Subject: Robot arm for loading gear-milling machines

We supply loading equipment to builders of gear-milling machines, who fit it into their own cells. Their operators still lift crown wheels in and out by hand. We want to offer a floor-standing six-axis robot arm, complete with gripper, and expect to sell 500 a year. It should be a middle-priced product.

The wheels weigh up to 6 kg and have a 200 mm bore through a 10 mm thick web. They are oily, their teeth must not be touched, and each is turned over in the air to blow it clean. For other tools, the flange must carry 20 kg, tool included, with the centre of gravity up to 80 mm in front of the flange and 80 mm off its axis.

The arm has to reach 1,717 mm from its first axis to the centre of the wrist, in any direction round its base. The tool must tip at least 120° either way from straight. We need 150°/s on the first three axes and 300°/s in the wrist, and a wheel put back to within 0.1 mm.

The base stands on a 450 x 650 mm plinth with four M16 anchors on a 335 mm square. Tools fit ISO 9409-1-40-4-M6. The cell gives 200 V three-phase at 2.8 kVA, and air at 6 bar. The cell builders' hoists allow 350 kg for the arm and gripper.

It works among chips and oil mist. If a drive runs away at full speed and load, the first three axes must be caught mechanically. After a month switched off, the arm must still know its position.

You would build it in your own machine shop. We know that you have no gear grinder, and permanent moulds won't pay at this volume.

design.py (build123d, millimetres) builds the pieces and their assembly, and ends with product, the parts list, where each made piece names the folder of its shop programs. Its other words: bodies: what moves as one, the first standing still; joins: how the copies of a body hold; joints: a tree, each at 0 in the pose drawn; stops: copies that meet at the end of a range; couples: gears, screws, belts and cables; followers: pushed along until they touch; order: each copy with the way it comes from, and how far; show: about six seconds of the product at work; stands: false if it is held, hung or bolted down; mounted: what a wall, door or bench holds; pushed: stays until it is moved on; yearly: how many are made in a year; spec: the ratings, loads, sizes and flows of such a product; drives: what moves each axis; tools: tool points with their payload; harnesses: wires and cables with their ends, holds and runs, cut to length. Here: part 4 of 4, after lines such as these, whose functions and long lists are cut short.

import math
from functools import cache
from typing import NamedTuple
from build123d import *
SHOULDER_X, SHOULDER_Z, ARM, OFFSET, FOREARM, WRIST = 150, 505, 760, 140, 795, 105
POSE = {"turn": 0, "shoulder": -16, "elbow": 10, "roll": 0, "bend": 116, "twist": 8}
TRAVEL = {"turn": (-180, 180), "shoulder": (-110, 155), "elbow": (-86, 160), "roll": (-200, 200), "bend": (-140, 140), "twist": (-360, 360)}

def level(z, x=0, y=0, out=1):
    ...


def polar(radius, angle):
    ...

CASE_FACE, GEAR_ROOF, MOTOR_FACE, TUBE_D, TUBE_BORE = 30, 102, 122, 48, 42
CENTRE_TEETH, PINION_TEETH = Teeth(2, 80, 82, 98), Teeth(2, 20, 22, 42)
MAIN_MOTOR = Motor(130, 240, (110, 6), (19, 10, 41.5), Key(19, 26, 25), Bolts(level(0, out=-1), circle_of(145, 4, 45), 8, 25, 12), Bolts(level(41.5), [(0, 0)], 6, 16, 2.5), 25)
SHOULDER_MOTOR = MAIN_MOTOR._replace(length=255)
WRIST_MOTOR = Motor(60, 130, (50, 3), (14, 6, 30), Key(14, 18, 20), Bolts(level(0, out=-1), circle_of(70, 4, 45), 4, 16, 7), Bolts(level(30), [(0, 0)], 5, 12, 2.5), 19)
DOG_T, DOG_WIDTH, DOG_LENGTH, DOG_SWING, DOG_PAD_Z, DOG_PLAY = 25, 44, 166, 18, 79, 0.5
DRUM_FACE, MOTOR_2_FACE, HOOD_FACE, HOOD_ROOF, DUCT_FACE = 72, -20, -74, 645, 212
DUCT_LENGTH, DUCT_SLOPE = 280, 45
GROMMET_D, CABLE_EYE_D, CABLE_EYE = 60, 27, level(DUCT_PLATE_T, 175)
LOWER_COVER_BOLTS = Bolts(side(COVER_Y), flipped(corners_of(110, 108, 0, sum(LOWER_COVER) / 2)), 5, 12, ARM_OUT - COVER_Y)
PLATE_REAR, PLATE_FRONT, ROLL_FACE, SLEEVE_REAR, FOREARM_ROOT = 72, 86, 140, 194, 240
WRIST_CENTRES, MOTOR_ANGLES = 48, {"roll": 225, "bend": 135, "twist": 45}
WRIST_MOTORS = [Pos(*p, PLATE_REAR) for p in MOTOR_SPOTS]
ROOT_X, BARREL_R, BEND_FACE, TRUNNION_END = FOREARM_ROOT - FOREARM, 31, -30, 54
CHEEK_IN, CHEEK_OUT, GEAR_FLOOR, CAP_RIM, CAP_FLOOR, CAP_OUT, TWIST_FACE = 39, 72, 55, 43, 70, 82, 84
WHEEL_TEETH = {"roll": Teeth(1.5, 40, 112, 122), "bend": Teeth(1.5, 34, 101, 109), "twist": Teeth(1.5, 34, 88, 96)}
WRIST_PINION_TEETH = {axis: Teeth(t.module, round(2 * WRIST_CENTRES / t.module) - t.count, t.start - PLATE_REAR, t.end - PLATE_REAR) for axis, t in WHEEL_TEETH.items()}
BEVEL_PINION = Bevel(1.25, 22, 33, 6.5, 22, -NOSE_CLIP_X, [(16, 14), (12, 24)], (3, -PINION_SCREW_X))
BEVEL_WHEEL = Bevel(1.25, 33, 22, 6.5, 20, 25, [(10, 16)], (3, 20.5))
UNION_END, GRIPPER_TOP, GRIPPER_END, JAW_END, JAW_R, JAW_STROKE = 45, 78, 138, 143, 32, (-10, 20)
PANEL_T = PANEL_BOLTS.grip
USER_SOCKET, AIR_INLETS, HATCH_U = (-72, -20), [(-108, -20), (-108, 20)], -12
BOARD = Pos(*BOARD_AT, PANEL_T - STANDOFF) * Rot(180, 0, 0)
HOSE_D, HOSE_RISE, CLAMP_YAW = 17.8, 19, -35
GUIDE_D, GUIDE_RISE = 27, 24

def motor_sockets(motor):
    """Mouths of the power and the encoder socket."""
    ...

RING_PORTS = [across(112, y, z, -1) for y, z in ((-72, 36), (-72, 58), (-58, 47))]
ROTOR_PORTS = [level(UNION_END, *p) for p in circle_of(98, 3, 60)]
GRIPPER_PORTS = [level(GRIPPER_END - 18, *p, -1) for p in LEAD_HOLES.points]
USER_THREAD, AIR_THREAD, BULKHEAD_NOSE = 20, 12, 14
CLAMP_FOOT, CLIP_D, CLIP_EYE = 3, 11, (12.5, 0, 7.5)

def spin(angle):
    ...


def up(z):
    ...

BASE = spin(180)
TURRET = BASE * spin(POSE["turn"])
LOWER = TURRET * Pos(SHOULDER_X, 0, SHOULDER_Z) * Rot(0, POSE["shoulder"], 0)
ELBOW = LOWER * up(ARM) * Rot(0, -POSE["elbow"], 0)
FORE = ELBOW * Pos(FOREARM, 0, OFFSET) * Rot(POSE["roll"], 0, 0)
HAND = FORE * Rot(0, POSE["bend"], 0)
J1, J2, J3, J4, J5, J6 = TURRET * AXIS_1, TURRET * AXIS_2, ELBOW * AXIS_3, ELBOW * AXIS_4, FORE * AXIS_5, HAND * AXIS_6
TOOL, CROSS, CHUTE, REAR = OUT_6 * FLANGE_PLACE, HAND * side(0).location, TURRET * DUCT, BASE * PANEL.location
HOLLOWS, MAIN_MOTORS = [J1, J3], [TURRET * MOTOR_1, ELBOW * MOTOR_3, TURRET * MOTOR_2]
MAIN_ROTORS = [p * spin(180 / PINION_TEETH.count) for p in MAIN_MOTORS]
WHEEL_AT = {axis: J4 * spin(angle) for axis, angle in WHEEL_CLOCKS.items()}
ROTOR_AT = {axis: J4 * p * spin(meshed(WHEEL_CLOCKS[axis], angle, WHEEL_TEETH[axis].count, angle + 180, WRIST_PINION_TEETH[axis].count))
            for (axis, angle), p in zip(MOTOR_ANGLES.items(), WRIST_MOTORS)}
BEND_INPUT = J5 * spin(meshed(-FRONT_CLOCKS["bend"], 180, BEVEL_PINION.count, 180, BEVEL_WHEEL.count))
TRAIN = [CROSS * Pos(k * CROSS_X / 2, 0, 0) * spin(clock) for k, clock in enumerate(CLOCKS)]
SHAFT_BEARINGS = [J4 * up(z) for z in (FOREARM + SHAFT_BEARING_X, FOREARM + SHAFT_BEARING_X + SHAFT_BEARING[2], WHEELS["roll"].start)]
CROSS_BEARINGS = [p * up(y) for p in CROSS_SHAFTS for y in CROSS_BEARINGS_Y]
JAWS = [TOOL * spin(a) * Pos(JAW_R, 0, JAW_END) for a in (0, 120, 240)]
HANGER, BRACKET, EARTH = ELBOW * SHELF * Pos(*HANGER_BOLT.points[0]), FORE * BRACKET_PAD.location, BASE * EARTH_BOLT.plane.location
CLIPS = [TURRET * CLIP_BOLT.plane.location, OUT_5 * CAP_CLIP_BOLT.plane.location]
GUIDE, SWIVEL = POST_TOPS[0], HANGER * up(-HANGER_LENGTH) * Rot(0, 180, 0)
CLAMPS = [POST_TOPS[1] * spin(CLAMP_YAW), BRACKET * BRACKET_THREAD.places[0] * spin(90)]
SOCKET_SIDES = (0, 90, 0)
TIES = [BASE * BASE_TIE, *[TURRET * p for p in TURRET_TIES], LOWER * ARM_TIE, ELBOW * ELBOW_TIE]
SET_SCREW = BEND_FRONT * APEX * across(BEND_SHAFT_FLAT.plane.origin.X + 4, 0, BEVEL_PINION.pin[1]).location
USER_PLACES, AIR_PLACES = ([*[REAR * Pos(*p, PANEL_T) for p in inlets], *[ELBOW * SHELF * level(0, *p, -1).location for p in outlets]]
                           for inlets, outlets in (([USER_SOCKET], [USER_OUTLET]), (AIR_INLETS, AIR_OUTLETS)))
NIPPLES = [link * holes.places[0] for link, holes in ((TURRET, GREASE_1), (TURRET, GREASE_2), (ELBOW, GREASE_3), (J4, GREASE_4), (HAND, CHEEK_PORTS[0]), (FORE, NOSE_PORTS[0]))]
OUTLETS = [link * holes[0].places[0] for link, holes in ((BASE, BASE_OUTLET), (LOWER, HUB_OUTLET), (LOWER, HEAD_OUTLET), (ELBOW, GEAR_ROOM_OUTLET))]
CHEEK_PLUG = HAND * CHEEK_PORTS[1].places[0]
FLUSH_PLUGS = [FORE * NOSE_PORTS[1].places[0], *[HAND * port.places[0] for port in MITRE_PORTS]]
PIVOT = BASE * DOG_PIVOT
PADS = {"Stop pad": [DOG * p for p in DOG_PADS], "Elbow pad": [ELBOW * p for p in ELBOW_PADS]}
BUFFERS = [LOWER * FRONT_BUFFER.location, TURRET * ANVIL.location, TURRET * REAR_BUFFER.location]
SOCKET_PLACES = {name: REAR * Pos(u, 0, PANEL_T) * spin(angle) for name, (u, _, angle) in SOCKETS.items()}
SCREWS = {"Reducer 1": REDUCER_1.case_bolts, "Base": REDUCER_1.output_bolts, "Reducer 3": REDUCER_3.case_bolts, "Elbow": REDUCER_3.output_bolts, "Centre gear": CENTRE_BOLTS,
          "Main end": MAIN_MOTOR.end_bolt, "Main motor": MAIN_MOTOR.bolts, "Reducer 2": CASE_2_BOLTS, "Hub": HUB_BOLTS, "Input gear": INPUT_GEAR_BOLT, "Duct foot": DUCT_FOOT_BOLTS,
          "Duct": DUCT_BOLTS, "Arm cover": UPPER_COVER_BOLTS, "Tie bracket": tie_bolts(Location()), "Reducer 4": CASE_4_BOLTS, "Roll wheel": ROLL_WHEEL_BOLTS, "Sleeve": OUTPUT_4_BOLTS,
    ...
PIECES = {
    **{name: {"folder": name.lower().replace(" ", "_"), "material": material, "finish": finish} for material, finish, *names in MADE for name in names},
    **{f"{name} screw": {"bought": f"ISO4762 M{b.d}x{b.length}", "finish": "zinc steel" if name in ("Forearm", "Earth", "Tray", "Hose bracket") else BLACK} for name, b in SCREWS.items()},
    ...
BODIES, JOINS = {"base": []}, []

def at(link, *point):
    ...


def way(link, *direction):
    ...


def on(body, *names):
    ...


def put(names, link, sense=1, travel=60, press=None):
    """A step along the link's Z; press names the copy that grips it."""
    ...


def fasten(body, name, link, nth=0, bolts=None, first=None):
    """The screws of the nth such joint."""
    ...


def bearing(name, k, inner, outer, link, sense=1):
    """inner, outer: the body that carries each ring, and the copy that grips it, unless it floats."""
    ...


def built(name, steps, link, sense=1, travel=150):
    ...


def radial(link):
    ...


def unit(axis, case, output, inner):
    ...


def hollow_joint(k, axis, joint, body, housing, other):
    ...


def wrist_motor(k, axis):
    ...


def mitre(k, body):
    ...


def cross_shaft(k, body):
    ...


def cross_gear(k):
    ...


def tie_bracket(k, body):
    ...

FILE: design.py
def clipped(k, body):
    return [put(on(body, f"{name}-{k}"), CLIPS[k - 1], 1, 28) for name in ("Cable clip", "Cable clip screw")]


def numbered(name, *numbers):
    return [f"{name}-{k}" for k in numbers]


def nipple(k, body):
    return put(on(body, f"Grease nipple-{k}"), NIPPLES[k - 1])


def outlet_plug(k, body):
    return put(on(body, f"Outlet plug-{k}"), OUTLETS[k - 1], 1, 30)


def padded(name, body, nth):
    return [step for k, place in enumerate(PADS[name]) for step in (put(on(body, f"{name}-{k + 1}"), place), fasten(body, "Stop pad", place, 2 * nth + k))]


def finger(k):
    jaw = f"jaw {k}"
    return [*built(f"finger {k}", [{"put": on(jaw, f"Finger-{k}")}, put(on(jaw, *numbered("Centring sleeve", 2 * k - 1, 2 * k)), J6, -1, press=f"Finger-{k}"),
                                   put(on(jaw, f"Grip pin-{k}"), J6), put(on(jaw, f"Grip pin washer-{k}"), J6, -1), fasten(jaw, "Grip pin", J6, k - 1)], J6),
            fasten(jaw, "Finger", J6, k - 1)]


def washers(name, link):
    return put(on("lower arm", *numbered(f"{name} washer", *range(1, len(SCREWS[name].points) + 1))), link * SCREWS[name].plane.location)


JOINS += [["Bevel pinion-1", "Bend shaft-1", "glue"]]  # retaining compound
JOINS += [[f"Flush plug-{k}", wall, "glue"] for k, wall in enumerate(("Forearm-1", "Wrist body-1", "Wrist body-1"), 1)]  # removable thread sealant locks them in their through holes
ELBOW_STEPS = [
    {"put": on("elbow", "Elbow housing-1")}, nipple(3, "elbow"), outlet_plug(4, "elbow"), *tie_bracket(6, "elbow"), *padded("Elbow pad", "elbow", 1),
    *built("reducer 4", [unit(4, "elbow", "forearm", "roll input"), put(on("roll input", "Roll wheel-1"), J4, -1), fasten("roll input", "Roll wheel", J4)], J4),
    fasten("elbow", "Reducer 4", J4),
    *built("shelf", [{"put": on("elbow", "Hose shelf-1")}, put(on("elbow", "Hanger-1"), HANGER, -1), fasten("elbow", "Hanger", HANGER),
                     put(on("elbow", "Hose swivel-1"), HANGER, -1), fasten("elbow", "Hanger", SWIVEL, 1)], J4),
    fasten("elbow", "Shelf", ELBOW),
    put(on("forearm", "Roll sleeve-1"), J4), fasten("forearm", "Sleeve", J4), put(on("forearm", "Shaft seal-1"), J4, press="Roll sleeve-1"),
    put(on("forearm", "Forearm-1"), J4), fasten("forearm", "Forearm", J4),
    *built("long shafts", [{"put": on("bend shaft", "Bend tube-1")}, put(on("bend shaft", "Shaft needle bearing-1"), J4, press="Bend tube-1"), put(on("bend shaft", "Bend shaft-1"), J4, press="Bend tube-1"),
                           *[bearing("Shaft", k, ("bend shaft", "Bend shaft-1"), ("forearm", None), J4) for k in (1, 2)],
                           *built("inner shaft", [{"put": on("twist shaft", "Twist shaft-1")}, bearing("Nose", 1, ("twist shaft", "Twist shaft-1"), ("bend shaft", None), J4),
                                                  put(on("twist shaft", "Nose spacer-1"), J4)], J4, 1, 720)], J4, 1, 800),
    put(on("forearm", "Nose circlip-1"), J4, 1, 90), put(on("bend shaft", "Bevel pinion-1"), J4, 1, 90), put(on("bend shaft", "Bevel set screw-1"), SET_SCREW),
    put(on("twist shaft", "Mitre gear-1"), J4), put(on("twist shaft", "Mitre pin-1"), J5, press="Mitre gear-1"),
    bearing("Shaft", 3, ("bend shaft", None), ("roll input", "Roll wheel-1"), J4, -1),
    # Both meshes in the nose are shimmed while it is open and the shafts turn by hand
    put(on("forearm", "Bend shim-1"), J5),
    *built("reducer 5", [unit(5, "forearm", "wrist", "bend input"), put(on("bend input", "Bevel wheel-1"), J5, -1), put(on("bend input", "Bevel pin-1"), radial(BEND_INPUT), press="Bevel wheel-1")], J5),
    fasten("forearm", "Reducer 5", J5), *cross_shaft(1, "forearm"),
    put(on("forearm", "Nose plug-1"), J4, press="Forearm-1"), nipple(6, "forearm"), put(on("forearm", "Flush plug-1"), FLUSH_PLUGS[0]),
    {"put": on("bend shaft", "Bend key-1"), "path": [way(WHEEL_AT["bend"], 4, 0, 0), way(J4, 0, 0, -60)]}, put(on("bend shaft", "Bend wheel-1"), J4, -1), put(on("bend shaft", "Shaft circlip-1"), J4, -1),
    {"put": on("twist shaft", "Twist key-1"), "path": [way(WHEEL_AT["twist"], 4, 0, 0), way(J4, 0, 0, -60)]}, put(on("twist shaft", "Twist wheel-1"), J4, -1),
    bearing("Tail", 1, ("twist shaft", "Twist shaft-1"), ("elbow", None), J4, -1),
    {"put": on("elbow", "Motor plate-1"), "path": [way(J4, 0, 0, -7), way(J4, 0, 220, 0)]}, put(on("elbow", *numbered("Motor plate dowel", 1, 2)), J4, -1, 28, "Elbow housing-1"),
    fasten("elbow", "Motor plate", J4), nipple(4, "elbow"), *[s for k, axis in enumerate(MOTOR_ANGLES, 1) for s in wrist_motor(k, axis)],
    *hollow_joint(2, 3, "elbow", "elbow", "Elbow housing-1", "lower arm"),
]
WRIST_STEPS = [
    *built("wrist body", [{"put": on("wrist", "Wrist body-1")}, put(on("wrist", *numbered("Lug dowel", 1, 2)), J5, press="Wrist body-1"), nipple(5, "wrist"),
                          put(on("wrist", "Grease plug-1"), CHEEK_PLUG), *[put(on("wrist", f"Flush plug-{k}"), FLUSH_PLUGS[k - 1]) for k in (2, 3)]], CROSS),
    bearing("Cheek", 1, ("forearm", "Forearm-1"), ("wrist", "Wrist body-1"), CROSS),
    put(on("wrist", "Wrist cap-1"), J5), fasten("wrist", "Cap", J5), fasten("wrist", "Lug", J5),
    *cross_shaft(2, "wrist"), *cross_gear(1), *cross_gear(2), put(on("wrist", "Thrust washer-1"), CROSS),
    *built("idler", [{"put": on("idler", "Idler-1")}, put(on("idler", "Idler needle bearing-1"), CROSS, press="Idler-1")], CROSS),
    put(on("wrist", "Thrust washer-2"), CROSS), put(on("wrist", "Idler axle-1"), CROSS, press="Wrist body-1"),
    put(on("wrist", "Wrist cover-1"), CROSS), fasten("wrist", "Wrist cover", HAND),
    *built("reducer 6", [unit(6, "wrist", "flange", "twist input"), *mitre(4, "twist input")], J6), fasten("wrist", "Reducer 6", J6),
    put(on("flange", "Flange-1"), J6), fasten("flange", "Flange", J6), put(on("flange", "Flange dowel-1"), J6, press="Flange-1"),
]
TOOL_STEPS = [
    put(on("wrist", "Torque stay-1"), J5), fasten("wrist", "Stay", J5),
    put(on("wrist", "Feed-through ring-1") + on("flange", "Feed-through rotor-1"), J6), fasten("flange", "Tool", J6),
    put(on("flange", *numbered("Spacer", *range(1, 7))), J6), put(on("flange", "Gripper plate-1"), J6), fasten("flange", "Spacer", J6),
    put(on("flange", "Gripper body-1") + [n for k in (1, 2, 3) for n in on(f"jaw {k}", f"Gripper jaw-{k}")], J6), fasten("flange", "Gripper", J6),
    *[s for k in (1, 2, 3) for s in finger(k)],
    *[put(on("forearm", *pair), FORE) for pair in (numbered("Hose post", 1, 2), ("Hose guide-1", "Hose clamp-1"), numbered("Hose clamp screw", 1, 2))],
    put(on("forearm", "Hose bracket-1"), FORE), fasten("forearm", "Hose bracket", FORE), put(on("forearm", "Hose clamp-2"), FORE), fasten("forearm", "Hanger", CLAMPS[1], 2), *clipped(2, "wrist"),
]
ORDER = [
    {"put": on("turret", "Turret-1")}, nipple(1, "turret"), nipple(2, "turret"), put(on("turret", *numbered("Eye plug", 1, 2)), J1), *clipped(1, "turret"),
    *[s for k in (2, 3, 4) for s in tie_bracket(k, "turret")],
    *hollow_joint(1, 1, "turn", "turret", "Turret-1", "base"),
    put(on("base", "Base-1"), J1, -1, 100), fasten("base", "Base", J1), *tie_bracket(1, "base"), fasten("base", "Earth", BASE),
    *built("dog", [{"put": on("dog", "Stop dog-1")}, *padded("Stop pad", "dog", 0)], PIVOT), put(on("base", "Dog pin-1"), PIVOT, 1, 70, "Base-1"), outlet_plug(1, "base"),
    put(on("turret", "Anvil buffer-1"), BUFFERS[1]), put(on("turret", "Rear buffer-1"), BUFFERS[2]), put(on("base", "Tube boot-1"), J1, 1, 30, "Cable tube-1"),
    *built("reducer 2", [{"put": on("turret", "Reducer 2 case-1") + on("lower arm", "Reducer 2 carrier-1")}, put(on("turret", "Reducer 2 O-ring-1"), J2, -1)], J2),
    fasten("turret", "Reducer 2", J2), put(on("lower arm", "Lower arm-1"), J2, 1, 150), washers("Hub", LOWER), fasten("lower arm", "Hub", LOWER),
    *built("motor 2", [{"put": on("turret", "Shoulder motor-1") + on("shoulder rotor", "Shoulder rotor-1")}, put(on("turret", "Motor O-ring-3"), J2),
                       put(on("shoulder rotor", "Main key-3"), radial(MAIN_ROTORS[2])), put(on("shoulder rotor", "Reducer 2 input-1"), J2), fasten("shoulder rotor", "Input gear", J2)], J2, -1, 200),
    fasten("turret", "Main motor", J2, 2), put(on("lower arm", "Stop buffer-1"), BUFFERS[0]), outlet_plug(2, "lower arm"), outlet_plug(3, "lower arm"), *tie_bracket(5, "lower arm"),
    *built("upper arm", ELBOW_STEPS, J3), washers("Elbow", J3), fasten("lower arm", "Elbow", J3),
    *WRIST_STEPS, *TOOL_STEPS,
    put(on("lower arm", "Grommet-3"), J2), put(on("turret", "Duct plate-1"), J2), fasten("turret", "Duct foot", TURRET), put(on("turret", *numbered("Grommet", 1, 2)), J2),
    put(on("turret", "Cable eye-1"), CHUTE), fasten("turret", "Cable eye", CHUTE),
    put(on("elbow", "User socket-2", *numbered("Air fitting", 3, 4)), ELBOW, -1),
    {"put": on("elbow", *numbered("Lock nut", 2, 5, 6)), "path": [way(ELBOW, 0, 0, USER_THREAD - PANEL_T + 1), way(ELBOW, 0, -90, 0)]},
    *built("connector plate", [{"put": on("base", "Connector plate-1")}, put(on("base", "Power socket-1", "Signal socket-1"), REAR), fasten("base", "Socket", REAR),
                               put(on("base", "User socket-1", *numbered("Air fitting", 1, 2)), REAR), put(on("base", *numbered("Lock nut", 1, 3, 4)), REAR, -1)], REAR),
    fasten("base", "Connector plate", BASE), put(on("base", "Base tray-1"), BASE, -1), fasten("base", "Tray", BASE),
    *built("battery", [{"put": on("base", "Battery hatch-1")}, put(on("base", "Battery pack-1", *numbered("Standoff", 1, 2)), REAR, -1), fasten("base", "Battery", REAR),
                       put(on("base", "Battery board-1"), REAR, -1), fasten("base", "Board", REAR * BOARD)], REAR),
    fasten("base", "Hatch", REAR),
    put(on("turret", "Duct cover-1"), J2), fasten("turret", "Duct", CHUTE),
    put(on("lower arm", "Lower arm cover-1", "Upper arm cover-1"), J2), fasten("lower arm", "Arm cover", LOWER, bolts=LOWER_COVER_BOLTS), fasten("lower arm", "Arm cover", LOWER, first=5),
    put(on("elbow", "Motor cover-1"), ELBOW, 1, 180), fasten("elbow", "Motor cover", J4), fasten("elbow", "Blanking", ELBOW),
]

# ---------------------------------------------------------------- motion


def hinge(name, parent, link, moves=None):
    limits = {"range": [v - POSE[name] for v in TRAVEL[name]]} if name in TRAVEL else {}
    return {"name": name, "type": "hinge", "on": parent, "moves": moves or name, "at": at(link, 0, 0, 0), "axis": way(link), **limits}


def geared(follows, drive, ratio, follower, driver):
    return {"follows": follows, "drive": drive, "ratio": ratio, "between": [follower, driver], **({"unit": True} if follower.startswith("Reducer") else {})}


JOINTS = [
    hinge("turn", "base", J1 * up(CASE_FACE), "turret"), hinge("shoulder", "turret", J2 * up(DRUM_FACE), "lower arm"), hinge("elbow", "lower arm", J3 * up(CASE_FACE)),
    hinge("roll", "elbow", J4 * up(ROLL_FACE + 15), "forearm"), hinge("bend", "forearm", CROSS, "wrist"), hinge("twist", "wrist", J6 * up(TWIST_FACE + 5), "flange"),
    hinge("turn gear", "turret", J1 * up(GEAR_ROOF)), hinge("turn rotor", "turret", MAIN_MOTORS[0]), hinge("shoulder rotor", "turret", MAIN_MOTORS[2]),
    hinge("elbow gear", "elbow", J3 * up(GEAR_ROOF)), hinge("elbow rotor", "elbow", MAIN_MOTORS[1]),
    hinge("roll input", "elbow", J4 * up(ROLL_FACE)), *[hinge(f"{axis} rotor", "elbow", link) for axis, link in ROTOR_AT.items()],
    hinge("bend input", "forearm", J5 * up(-BEND_FACE)), hinge("bend shaft", "forearm", SHAFT_BEARINGS[1]), hinge("twist shaft", "elbow", J4 * up(PLATE_FRONT)),
    hinge("twist input", "wrist", J6 * up(TWIST_FACE)), hinge("cross shaft 2", "wrist", CROSS_BEARINGS[3]), hinge("idler", "wrist", TRAIN[1] * up(GEAR_FLOOR)), hinge("cross shaft 1", "forearm", CROSS_BEARINGS[1]),
    {**hinge("dog", "base", PIVOT), "range": [-2 * DOG_SWING, 0]},
    *[{"name": f"jaw {k}", "type": "slide", "on": "flange", "moves": f"jaw {k}", "at": at(jaw, 0, 0, -15), "axis": way(jaw, 1, 0, 0), "range": JAW_STROKE} for k, jaw in enumerate(JAWS, 1)],
]
SPUR, WRIST_SPUR = CENTRE_TEETH.count / PINION_TEETH.count, {axis: -t.count / WRIST_PINION_TEETH[axis].count for axis, t in WHEEL_TEETH.items()}
# The wrist is a differential, and each ratio holds while the axes before it stand still. Rolling carries both long shafts round
# with the forearm, and bending carries cross shaft 1 round with the wrist; the controller adds these turns to motors 5 and 6
COUPLES = [
    geared("turn gear", "turn", 36.75, "Reducer 1 input-1", "Reducer 1 carrier-1"), geared("turn rotor", "turn gear", SPUR, "Main pinion-1", "Centre gear-1"),
    geared("shoulder rotor", "shoulder", 145, "Reducer 2 input-1", "Reducer 2 carrier-1"),
    geared("elbow gear", "elbow", 32.54, "Reducer 3 input-1", "Reducer 3 carrier-1"), geared("elbow rotor", "elbow gear", SPUR, "Main pinion-2", "Centre gear-2"),
    geared("roll input", "roll", -50, "Reducer 4 input-1", "Reducer 4 output-1"),
    geared("roll rotor", "roll input", WRIST_SPUR["roll"], "Roll pinion-1", "Roll wheel-1"),
    geared("bend input", "bend", 50, "Reducer 5 input-1", "Reducer 5 output-1"), geared("bend shaft", "bend input", BEVEL_WHEEL.count / BEVEL_PINION.count, "Bevel pinion-1", "Bevel wheel-1"),
    geared("bend rotor", "bend shaft", WRIST_SPUR["bend"], "Bend pinion-1", "Bend wheel-1"),
    geared("twist input", "twist", 51, "Reducer 6 input-1", "Reducer 6 output-1"), geared("cross shaft 2", "twist input", -1, "Mitre gear-3", "Mitre gear-4"),
    geared("idler", "cross shaft 2", -1, "Idler-1", "Cross gear-2"), geared("cross shaft 1", "idler", -1, "Cross gear-1", "Idler-1"),
    geared("twist shaft", "cross shaft 1", 1, "Mitre gear-1", "Mitre gear-2"), geared("twist rotor", "twist shaft", WRIST_SPUR["twist"], "Twist pinion-1", "Twist wheel-1"),
]
# Rated and peak torque: the lower of the reducer's rating and motor x ratio x 0.8. The amplifiers' current limits hold each motor to it, and
# the controller limits acceleration by pose and load, to the tilting moments that the main bearings allow: 2450 Nm on axis 1, 580 Nm on axis 4
# Motor 6 turns with the roll as well as with the bend
DRIVES = [{"joint": joint, "by": [f"{kind} motor-{k}", f"{kind} rotor-{k}"], "rated": rated, "peak": peak, "speed": speed, "brake": True, **({"with": other} if other else {})}
          for joint, kind, k, rated, peak, speed, other in (("turn", "Main", 1, 970, 2450, 180, None), ("shoulder", "Shoulder", 1, 1390, 3900, 175, None), ("elbow", "Main", 2, 490, 1225, 187, None),
                                                            ("roll", "Wrist", 1, 76, 216, 400, None), ("bend", "Wrist", 2, 51, 127, 400, "roll"), ("twist", "Wrist", 3, 25, 56, 600, "bend"))]
# One cylinder moves all three jaws together. The pins' lips carry a wheel of 6 kg at any stop; the 20 kg are the flange's rating, tool included
DRIVES += [{"joint": f"jaw {k}", "by": ["Gripper body-1", f"Gripper jaw-{k}"], "rated": 400, "peak": 400, "speed": 100} for k in (1, 2, 3)]


def reach(turn, shoulder, elbow, jaws, seconds, twist=0, roll=0, tilt=0):
    """A move that keeps the gripper pointing down, unless it is rolled or tilted."""
    return {"move": {"turn": turn, "shoulder": shoulder, "elbow": elbow, "roll": roll, "bend": elbow - shoulder + tilt, "twist": twist, **{f"jaw {k}": jaws for k in (1, 2, 3)}}, "seconds": seconds}


SHOW = [reach(-80, 40, -20, -10, 1.4, -80), reach(-80, 54, -22, -10, 0.6, -80), reach(-80, 54, -22, 15, 0.4, -80), reach(-80, 30, -15, 15, 0.6, -80),
        reach(-30, 20, 0, 15, 1, 90, 150, -30), reach(10, 36, 10, 15, 1.1), reach(10, 40, 2, 15, 0.5), reach(10, 40, 2, -10, 0.4), reach(0, 0, 0, 0, 1)]

# ---------------------------------------------------------------- wiring
# The cabinet holds the breaker, the six servo amplifiers with their overload trips, the fused 24 V, the brake relays and the valves. Its stop circuit opens the amplifiers' contactor and drops the brakes.
# Power socket: 200 V three-phase from amplifiers 1 to 6 to their motors, at the amps below and three times that for a second; 24 V 3 A in all to the six brakes; earth.
# The earth wires are listed on pins; they meet at the socket's earth terminal, and the screens at its shell
# Signal socket: 5 V 0.15 A and one serial pair to each encoder, in a screened cable of its own.
# Battery board: 3.6 V 0.1 mA to each encoder, which keeps its count while the cabinet is off.
# User socket: 24 V 0.1 A to the two jaw sensors, and their signals back. Air fittings: 6 bar to open and to shut the gripper.
MOTORS = [*[(name, motor, p * spin(a), amps) for name, motor, p, a, amps in
            zip(("Main motor-1", "Main motor-2", "Shoulder motor-1"), (MAIN_MOTOR, MAIN_MOTOR, SHOULDER_MOTOR), MAIN_MOTORS, SOCKET_SIDES, (13.5, 13.5, 18))],
          *[(f"Wrist motor-{k}", WRIST_MOTOR, J4 * p, 2.8) for k, p in enumerate(WRIST_MOTORS, 1)]]
AXIS_NUMBERS, WIRE_SIZES = (1, 3, 2, 4, 5, 6), (2.5, 2.5, 4, 0.5, 0.5, 0.5)
POWER_ORDER = (2, 1, 3, 4, 5, 6)  # four pins each: motor 2 on the 40 A module, 1 and 3 on the 16 A one, the wrist on a 10 A one; the brakes have the other


def end(copy, by, place, **more):
    return {"on": copy, "by": by, "at": at(place, 0, 0, 0), "out": way(place), "row": way(place, 1, 0, 0), **more}


def behind(place, depth=12):
    return place * level(-depth, out=-1).location


def tied(k, bundle):
    return {"tie": f"Tie bracket-{k}", "at": at(TIES[k - 1], 0, 6.5 + bundle / 2, 50), "along": way(TIES[k - 1], 1, 0, 0)}


def breakout(link, point, along):
    return {"at": at(link, *point), "along": way(link, *along)}


def user_lines(start, finish):
    cores = [[net, str(k), str(k), colour, 0.1] for k, (net, colour) in enumerate((("+24V", "brown"), ("OPEN", "white"), ("0V", "blue"), ("SHUT", "black")), 1)]
    return [*[{"kind": "PU hose, 4 mm, black", "d": 4, "from": f"{start} air {k}", "to": f"{finish} air {k}"} for k in (1, 2)],
            {"kind": "4x0.14 robot cable", "d": 3.6, "from": f"{start} sensors", "to": f"{finish} sensors", "cores": cores}]


def user_ends(name, copies, places, plug="lead", **more):
    return {f"{name} {line}": end(copy, by, place, **more) for line, copy, by, place in zip(("air 1", "air 2", "sensors"), copies, ("fitting", "fitting", plug), places)}


def panel_ends(name, k, rear):
    fittings = zip((*AIR_PLACES[2 * k - 2:2 * k], USER_PLACES[k - 1]), (AIR_THREAD, AIR_THREAD, USER_THREAD))
    return user_ends(name, [*numbered("Air fitting", 2 * k - 1, 2 * k), f"User socket-{k}"], [behind(p, thread) if rear else p * up(BULKHEAD_NOSE) for p, thread in fittings], "M12 4")


def arm_harness():
    ends = {"battery": {"board": "Battery board-1", "ref": "J3"}, **panel_ends("base", 1, True), **panel_ends("shelf", 2, True),
            "earth": {"on": "Earth screw-1", "by": "ring M5", "at": at(EARTH, 0, 0, 0), "out": way(BASE, -1, 0, 0), "row": way(EARTH)},
            **{name.lower(): end("Connector plate-1", f"heavy-duty {pins}", behind(SOCKET_PLACES[name]), drawn=f"{name} socket-1", fitted_in_place=True, amps=amps)
               for name, pins, amps in (("Power", 37, 40), ("Signal", 24, 10))}}
    ends["shelf sensors"].update(exit=way(ELBOW, -1, 0, 0), row=way(ELBOW, 0, 1, 0))
    wires, cables = [["PE", "power.37", "earth.1", "4 mm2 green-yellow"]], user_lines("base", "shelf")
    for n, size, (copy, motor, place, amps) in zip(AXIS_NUMBERS, WIRE_SIZES, MOTORS):
        plugs = ("M12 power 6", "M12 8") if motor is WRIST_MOTOR else ("M23 6", "M17 6")
        angled = {"exit": way(ELBOW, 0, 0, -1)} if motor is WRIST_MOTOR else {}
        for name, plug, mouth in zip(("motor", "encoder"), plugs, motor_sockets(motor)):
            ends[f"{name} {n}"] = end(copy, plug, place * mouth.location, keyed="axis number on a sleeve, and length", **angled)
        leads = [(f"U{n}", size, "red", amps), (f"V{n}", size, "white", amps), (f"W{n}", size, "black", amps), ("PE", size, "green-yellow", 0), (f"BRAKE{n}", 0.34, "orange", 0.5), ("BRAKE0V", 0.34, "blue", 0.5)]
        pins = [*[4 * POWER_ORDER.index(n) + k for k in (1, 2, 3, 4)], 23 + 2 * n, 24 + 2 * n]
        if motor is WRIST_MOTOR:
            cores = [[net, str(pins[k - 1]), str(k), colour, load] for k, (net, _, colour, load) in enumerate(leads, 1)]
            cables.append({"kind": f"6x{size} PTFE 600 V robot cable", "d": 5.5, "from": "power", "to": f"motor {n}", "cores": cores})
        else:
            wires += [[net, f"power.{pins[k - 1]}", f"motor {n}.{k}", f"{mm2} mm2 PTFE 600 V flex {colour}", load] for k, (net, mm2, colour, load) in enumerate(leads, 1)]
        cores = [[net, str(2 * n - 2 + k), str(4 + k), colour, 0.001] for k, (net, colour) in enumerate(((f"BAT{n}", "violet"), ("GND", "grey")), 1)]
        cables.append({"kind": "2x0.14 PTFE twisted pair, flex, no jacket", "d": 1.8, "from": "battery", "to": f"encoder {n}", "cores": cores})
        cores = [[net, str(4 * n - 4 + k), str(k), colour, 0.15] for k, (net, colour) in enumerate((("+5V", "red"), ("ENC0V", "black"), (f"PS{n}", "blue"), (f"NS{n}", "white")), 1)]
        cables.append({"kind": "4x0.14 screened robot cable, twisted pairs", "d": 3.6, "from": "signal", "to": f"encoder {n}", "cores": cores})
    holds = {"base": tied(1, 23), "turret": tied(2, 23), "spur 1": tied(3, 10), "spur 2": tied(4, 11), "arm": tied(5, 19), "elbow": tied(6, 19),
             "clip": {"by": "Cable clip-1", "at": at(CLIPS[0], *CLIP_EYE), "along": way(TURRET, 0, -1, 0)},
             "fan": breakout(BASE, (-160, 0, 86), (1, 0, 0)), "spur 3": breakout(ELBOW, (42, -100, 40), (-0.3, -0.3, -0.9)),
             "wrist": breakout(ELBOW, (-62, -58, 66), (-1, 0, 0.1)), "user": breakout(ELBOW, (118, -64, 54), (1, 0.1, 0.25))}
    coil = ((0, 112, 72), (95, 62, 56), (108, -35, 44), (35, -105, 36), (-45, -70, 36), (-25, -12, 70), (0, 0, 150), (0, 0, 290))  # a slack turn round axis 1 winds and unwinds in the base
    sleeved = [["base", 900, *[at(BASE, *p) for p in coil], at(TURRET, -6, 22, 335), "turret"],
               ["turret", 145, at(TURRET, -50, 112, 318), at(TURRET, -92, 90, 322), "spur 1"],
               ["turret", 150, at(TURRET, -15, 108, 322), at(TURRET, 18, 85, 312), "clip", 225, at(TURRET, 28, -20, 315), at(TURRET, 50, -52, 345), "spur 2"],
               ["elbow", 135, at(ELBOW, 25, -75, 62), at(ELBOW, -30, -55, 50), "wrist"],
               ["elbow", 95, at(ELBOW, 46, -72, 62), "spur 3"], ["elbow", 112, at(ELBOW, 48, -72, 52), at(ELBOW, 80, -72, 48), "user"]]
    # Over shoulder and elbow the thin cables lie loose and greased in an open braid, and each twists by itself. Between the ties only round-lipped grommets and the eye guide them.
    duct = [at(CHUTE, *p) for p in ((DUCT_LENGTH, 0, -8), (DUCT_LENGTH - 35, 0, 22), (CABLE_EYE.origin.X + 30, 0, 24), (CABLE_EYE.origin.X - 30, 0, 24), (40, 0, 28), (0, 0, -4))]
    braided = [["turret", 710, at(TURRET, -36, 140, 315), *duct, at(LOWER, 0, 150, 30), "arm"],
               ["arm", 806, at(LOWER, 0, 170, 700), at(LOWER, 0, 130, ARM), at(ELBOW, 0, 0, 0), "elbow"],
               ["fan", 100, "base"], ["fan", 250, "power"], ["fan", 230, "signal"], ["fan", 260, "battery"]]  # these are long enough to draw the plate or the hatch off
    tails = {"fan": {"earth": 115, "base air 1": 260, "base air 2": 265, "base sensors": 205},
             "spur 1": {"motor 1": 105, "encoder 1": 150}, "spur 2": {"motor 2": 110, "encoder 2": 135}, "spur 3": {"motor 3": 115, "encoder 3": 105},
             "wrist": {"motor 4": 55, "encoder 4": 68, "motor 5": 147, "encoder 5": 159, "motor 6": 177, "encoder 6": 195}, "user": {"shelf air 1": 140, "shelf air 2": 140, "shelf sensors": 85}}
    # Through axis 1 and to each motor a closed, oil-tight sleeve covers the wires all the way into the plugs' glands
    runs = [*[{"via": via, "cover": cover} for cover, vias in (("sleeve", sleeved), ("braid", braided)) for via in vias],
            *[{"via": [hold, length, name], **({} if hold in ("fan", "user") else {"cover": "sleeve"})} for hold, names in tails.items() for name, length in names.items()]]
    return {"name": "Arm", "after": "Connector plate screw-6", "ends": ends, "holds": holds, "runs": runs, "wires": wires, "cables": cables}


def hose_harness():
    """The loop under the elbow winds round the forearm as it rolls; the conduit turns in its swivel and guide, and only the thin lines loose inside it twist.
    The conduit ends beside the wrist, and the three lines cross the bend in a coil, like a clock spring."""
    ends = {**panel_ends("shelf", 2, False), **user_ends("ring", ["Feed-through ring-1"] * 3, [HAND * p.location for p in RING_PORTS])}
    holds = {"cap": {"by": "Cable clip-2", "at": at(CLIPS[1], *CLIP_EYE), "along": way(HAND, 1, 0, 0)},
             **{name: {"by": copy, "at": at(p, 0, 0, HOSE_RISE), "along": way(p, 0, 1, 0)}
                for name, copy, p in (("swivel", "Hose swivel-1", SWIVEL), ("post", "Hose clamp-1", CLAMPS[0]), ("bracket", "Hose clamp-2", CLAMPS[1]))}}
    loop = [*[at(ELBOW, *p) for p in ((250, 70, -90), (270, 140, -40), (255, 150, 60), (235, 110, 160))], *[at(GUIDE, 0, y, GUIDE_RISE) for y in (40, 0, -40)]]  # cut full for the whole roll
    bow = [at(FORE, *p) for p in ((-188, -56, 98), (-136, -104, 108))]
    coil = [at(J5, *polar(56, 60 - 45 * k), 108 - 2 * k) for k in range(10)]
    return {"name": "Hose", "ends": ends, "holds": holds, "cables": user_lines("shelf", "ring"),
            "runs": [{"via": ["swivel", 1015, *loop, "post", 247, *bow, "bracket"], "cover": "conduit 13"}, {"via": ["bracket", 520, *coil, "cap"], "cover": "spiral"},
                     *[[hold, length, name] for hold, length, name in zip(["swivel"] * 3 + ["cap"] * 3, (112, 97, 87, 118, 118, 122), ends)]]}


def gripper_leads():
    ends = {**user_ends("rotor", ["Feed-through rotor-1"] * 3, [TOOL * p.location for p in ROTOR_PORTS]), **user_ends("gripper", ["Gripper body-1"] * 3, [TOOL * p.location for p in GRIPPER_PORTS], "M8 4")}
    return [{"name": line["to"].capitalize(), "ends": {name: ends[name] for name in (line["from"], line["to"])}, "runs": [[line["from"], length, line["to"]]], "cables": [line]}
            for line, length in zip(user_lines("rotor", "gripper"), (77, 77, 47))]


HARNESSES = [arm_harness(), hose_harness(), *gripper_leads(),
             {"name": "Battery lead", "after": "Board screw-2", "runs": [["pack", 50, "board"]],
              "ends": {"pack": end("Battery pack-1", "lead", REAR * level(PANEL_T - 20, HATCH_U, 28, -1).location), "board": {"board": "Battery board-1", "ref": "J1"}},
              "wires": [["PACK1", "pack.1", "board.1", "AWG24 red", 0.001], ["GND", "pack.2", "board.2", "AWG24 black", 0.001]]}]

product = {
    "name": "Six-axis machine tending robot, 20 kg, 1717 mm",
    "yearly": 500,
    "pieces": PIECES, "bodies": BODIES, "joins": JOINS, "joints": JOINTS, "couples": COUPLES, "drives": DRIVES, "order": ORDER, "show": SHOW, "harnesses": HARNESSES,
    "followers": [{"joint": "dog", "between": ["Stop dog-1", "Turret-1"], "pushed": True}],
    "stops": [{"joint": "dog", "at": angle, "between": [f"Stop pad-{k}", "Base-1"]} for k, angle in ((1, -2 * DOG_SWING), (2, 0))],
    "tools": [{"on": "Flange-1", "at": at(TOOL, 0, 0, 0), "payload_kg": 20}],
    "stands": False, "mounted": ["Base-1"],  # anchored to the floor, behind the cell's fence
    "spec": {"grams": 299000, "volts": 200, "watts": 2800, "mates": [["Flange-1", "PCD 40"], ["Base-1", "holes 335"]]},
}
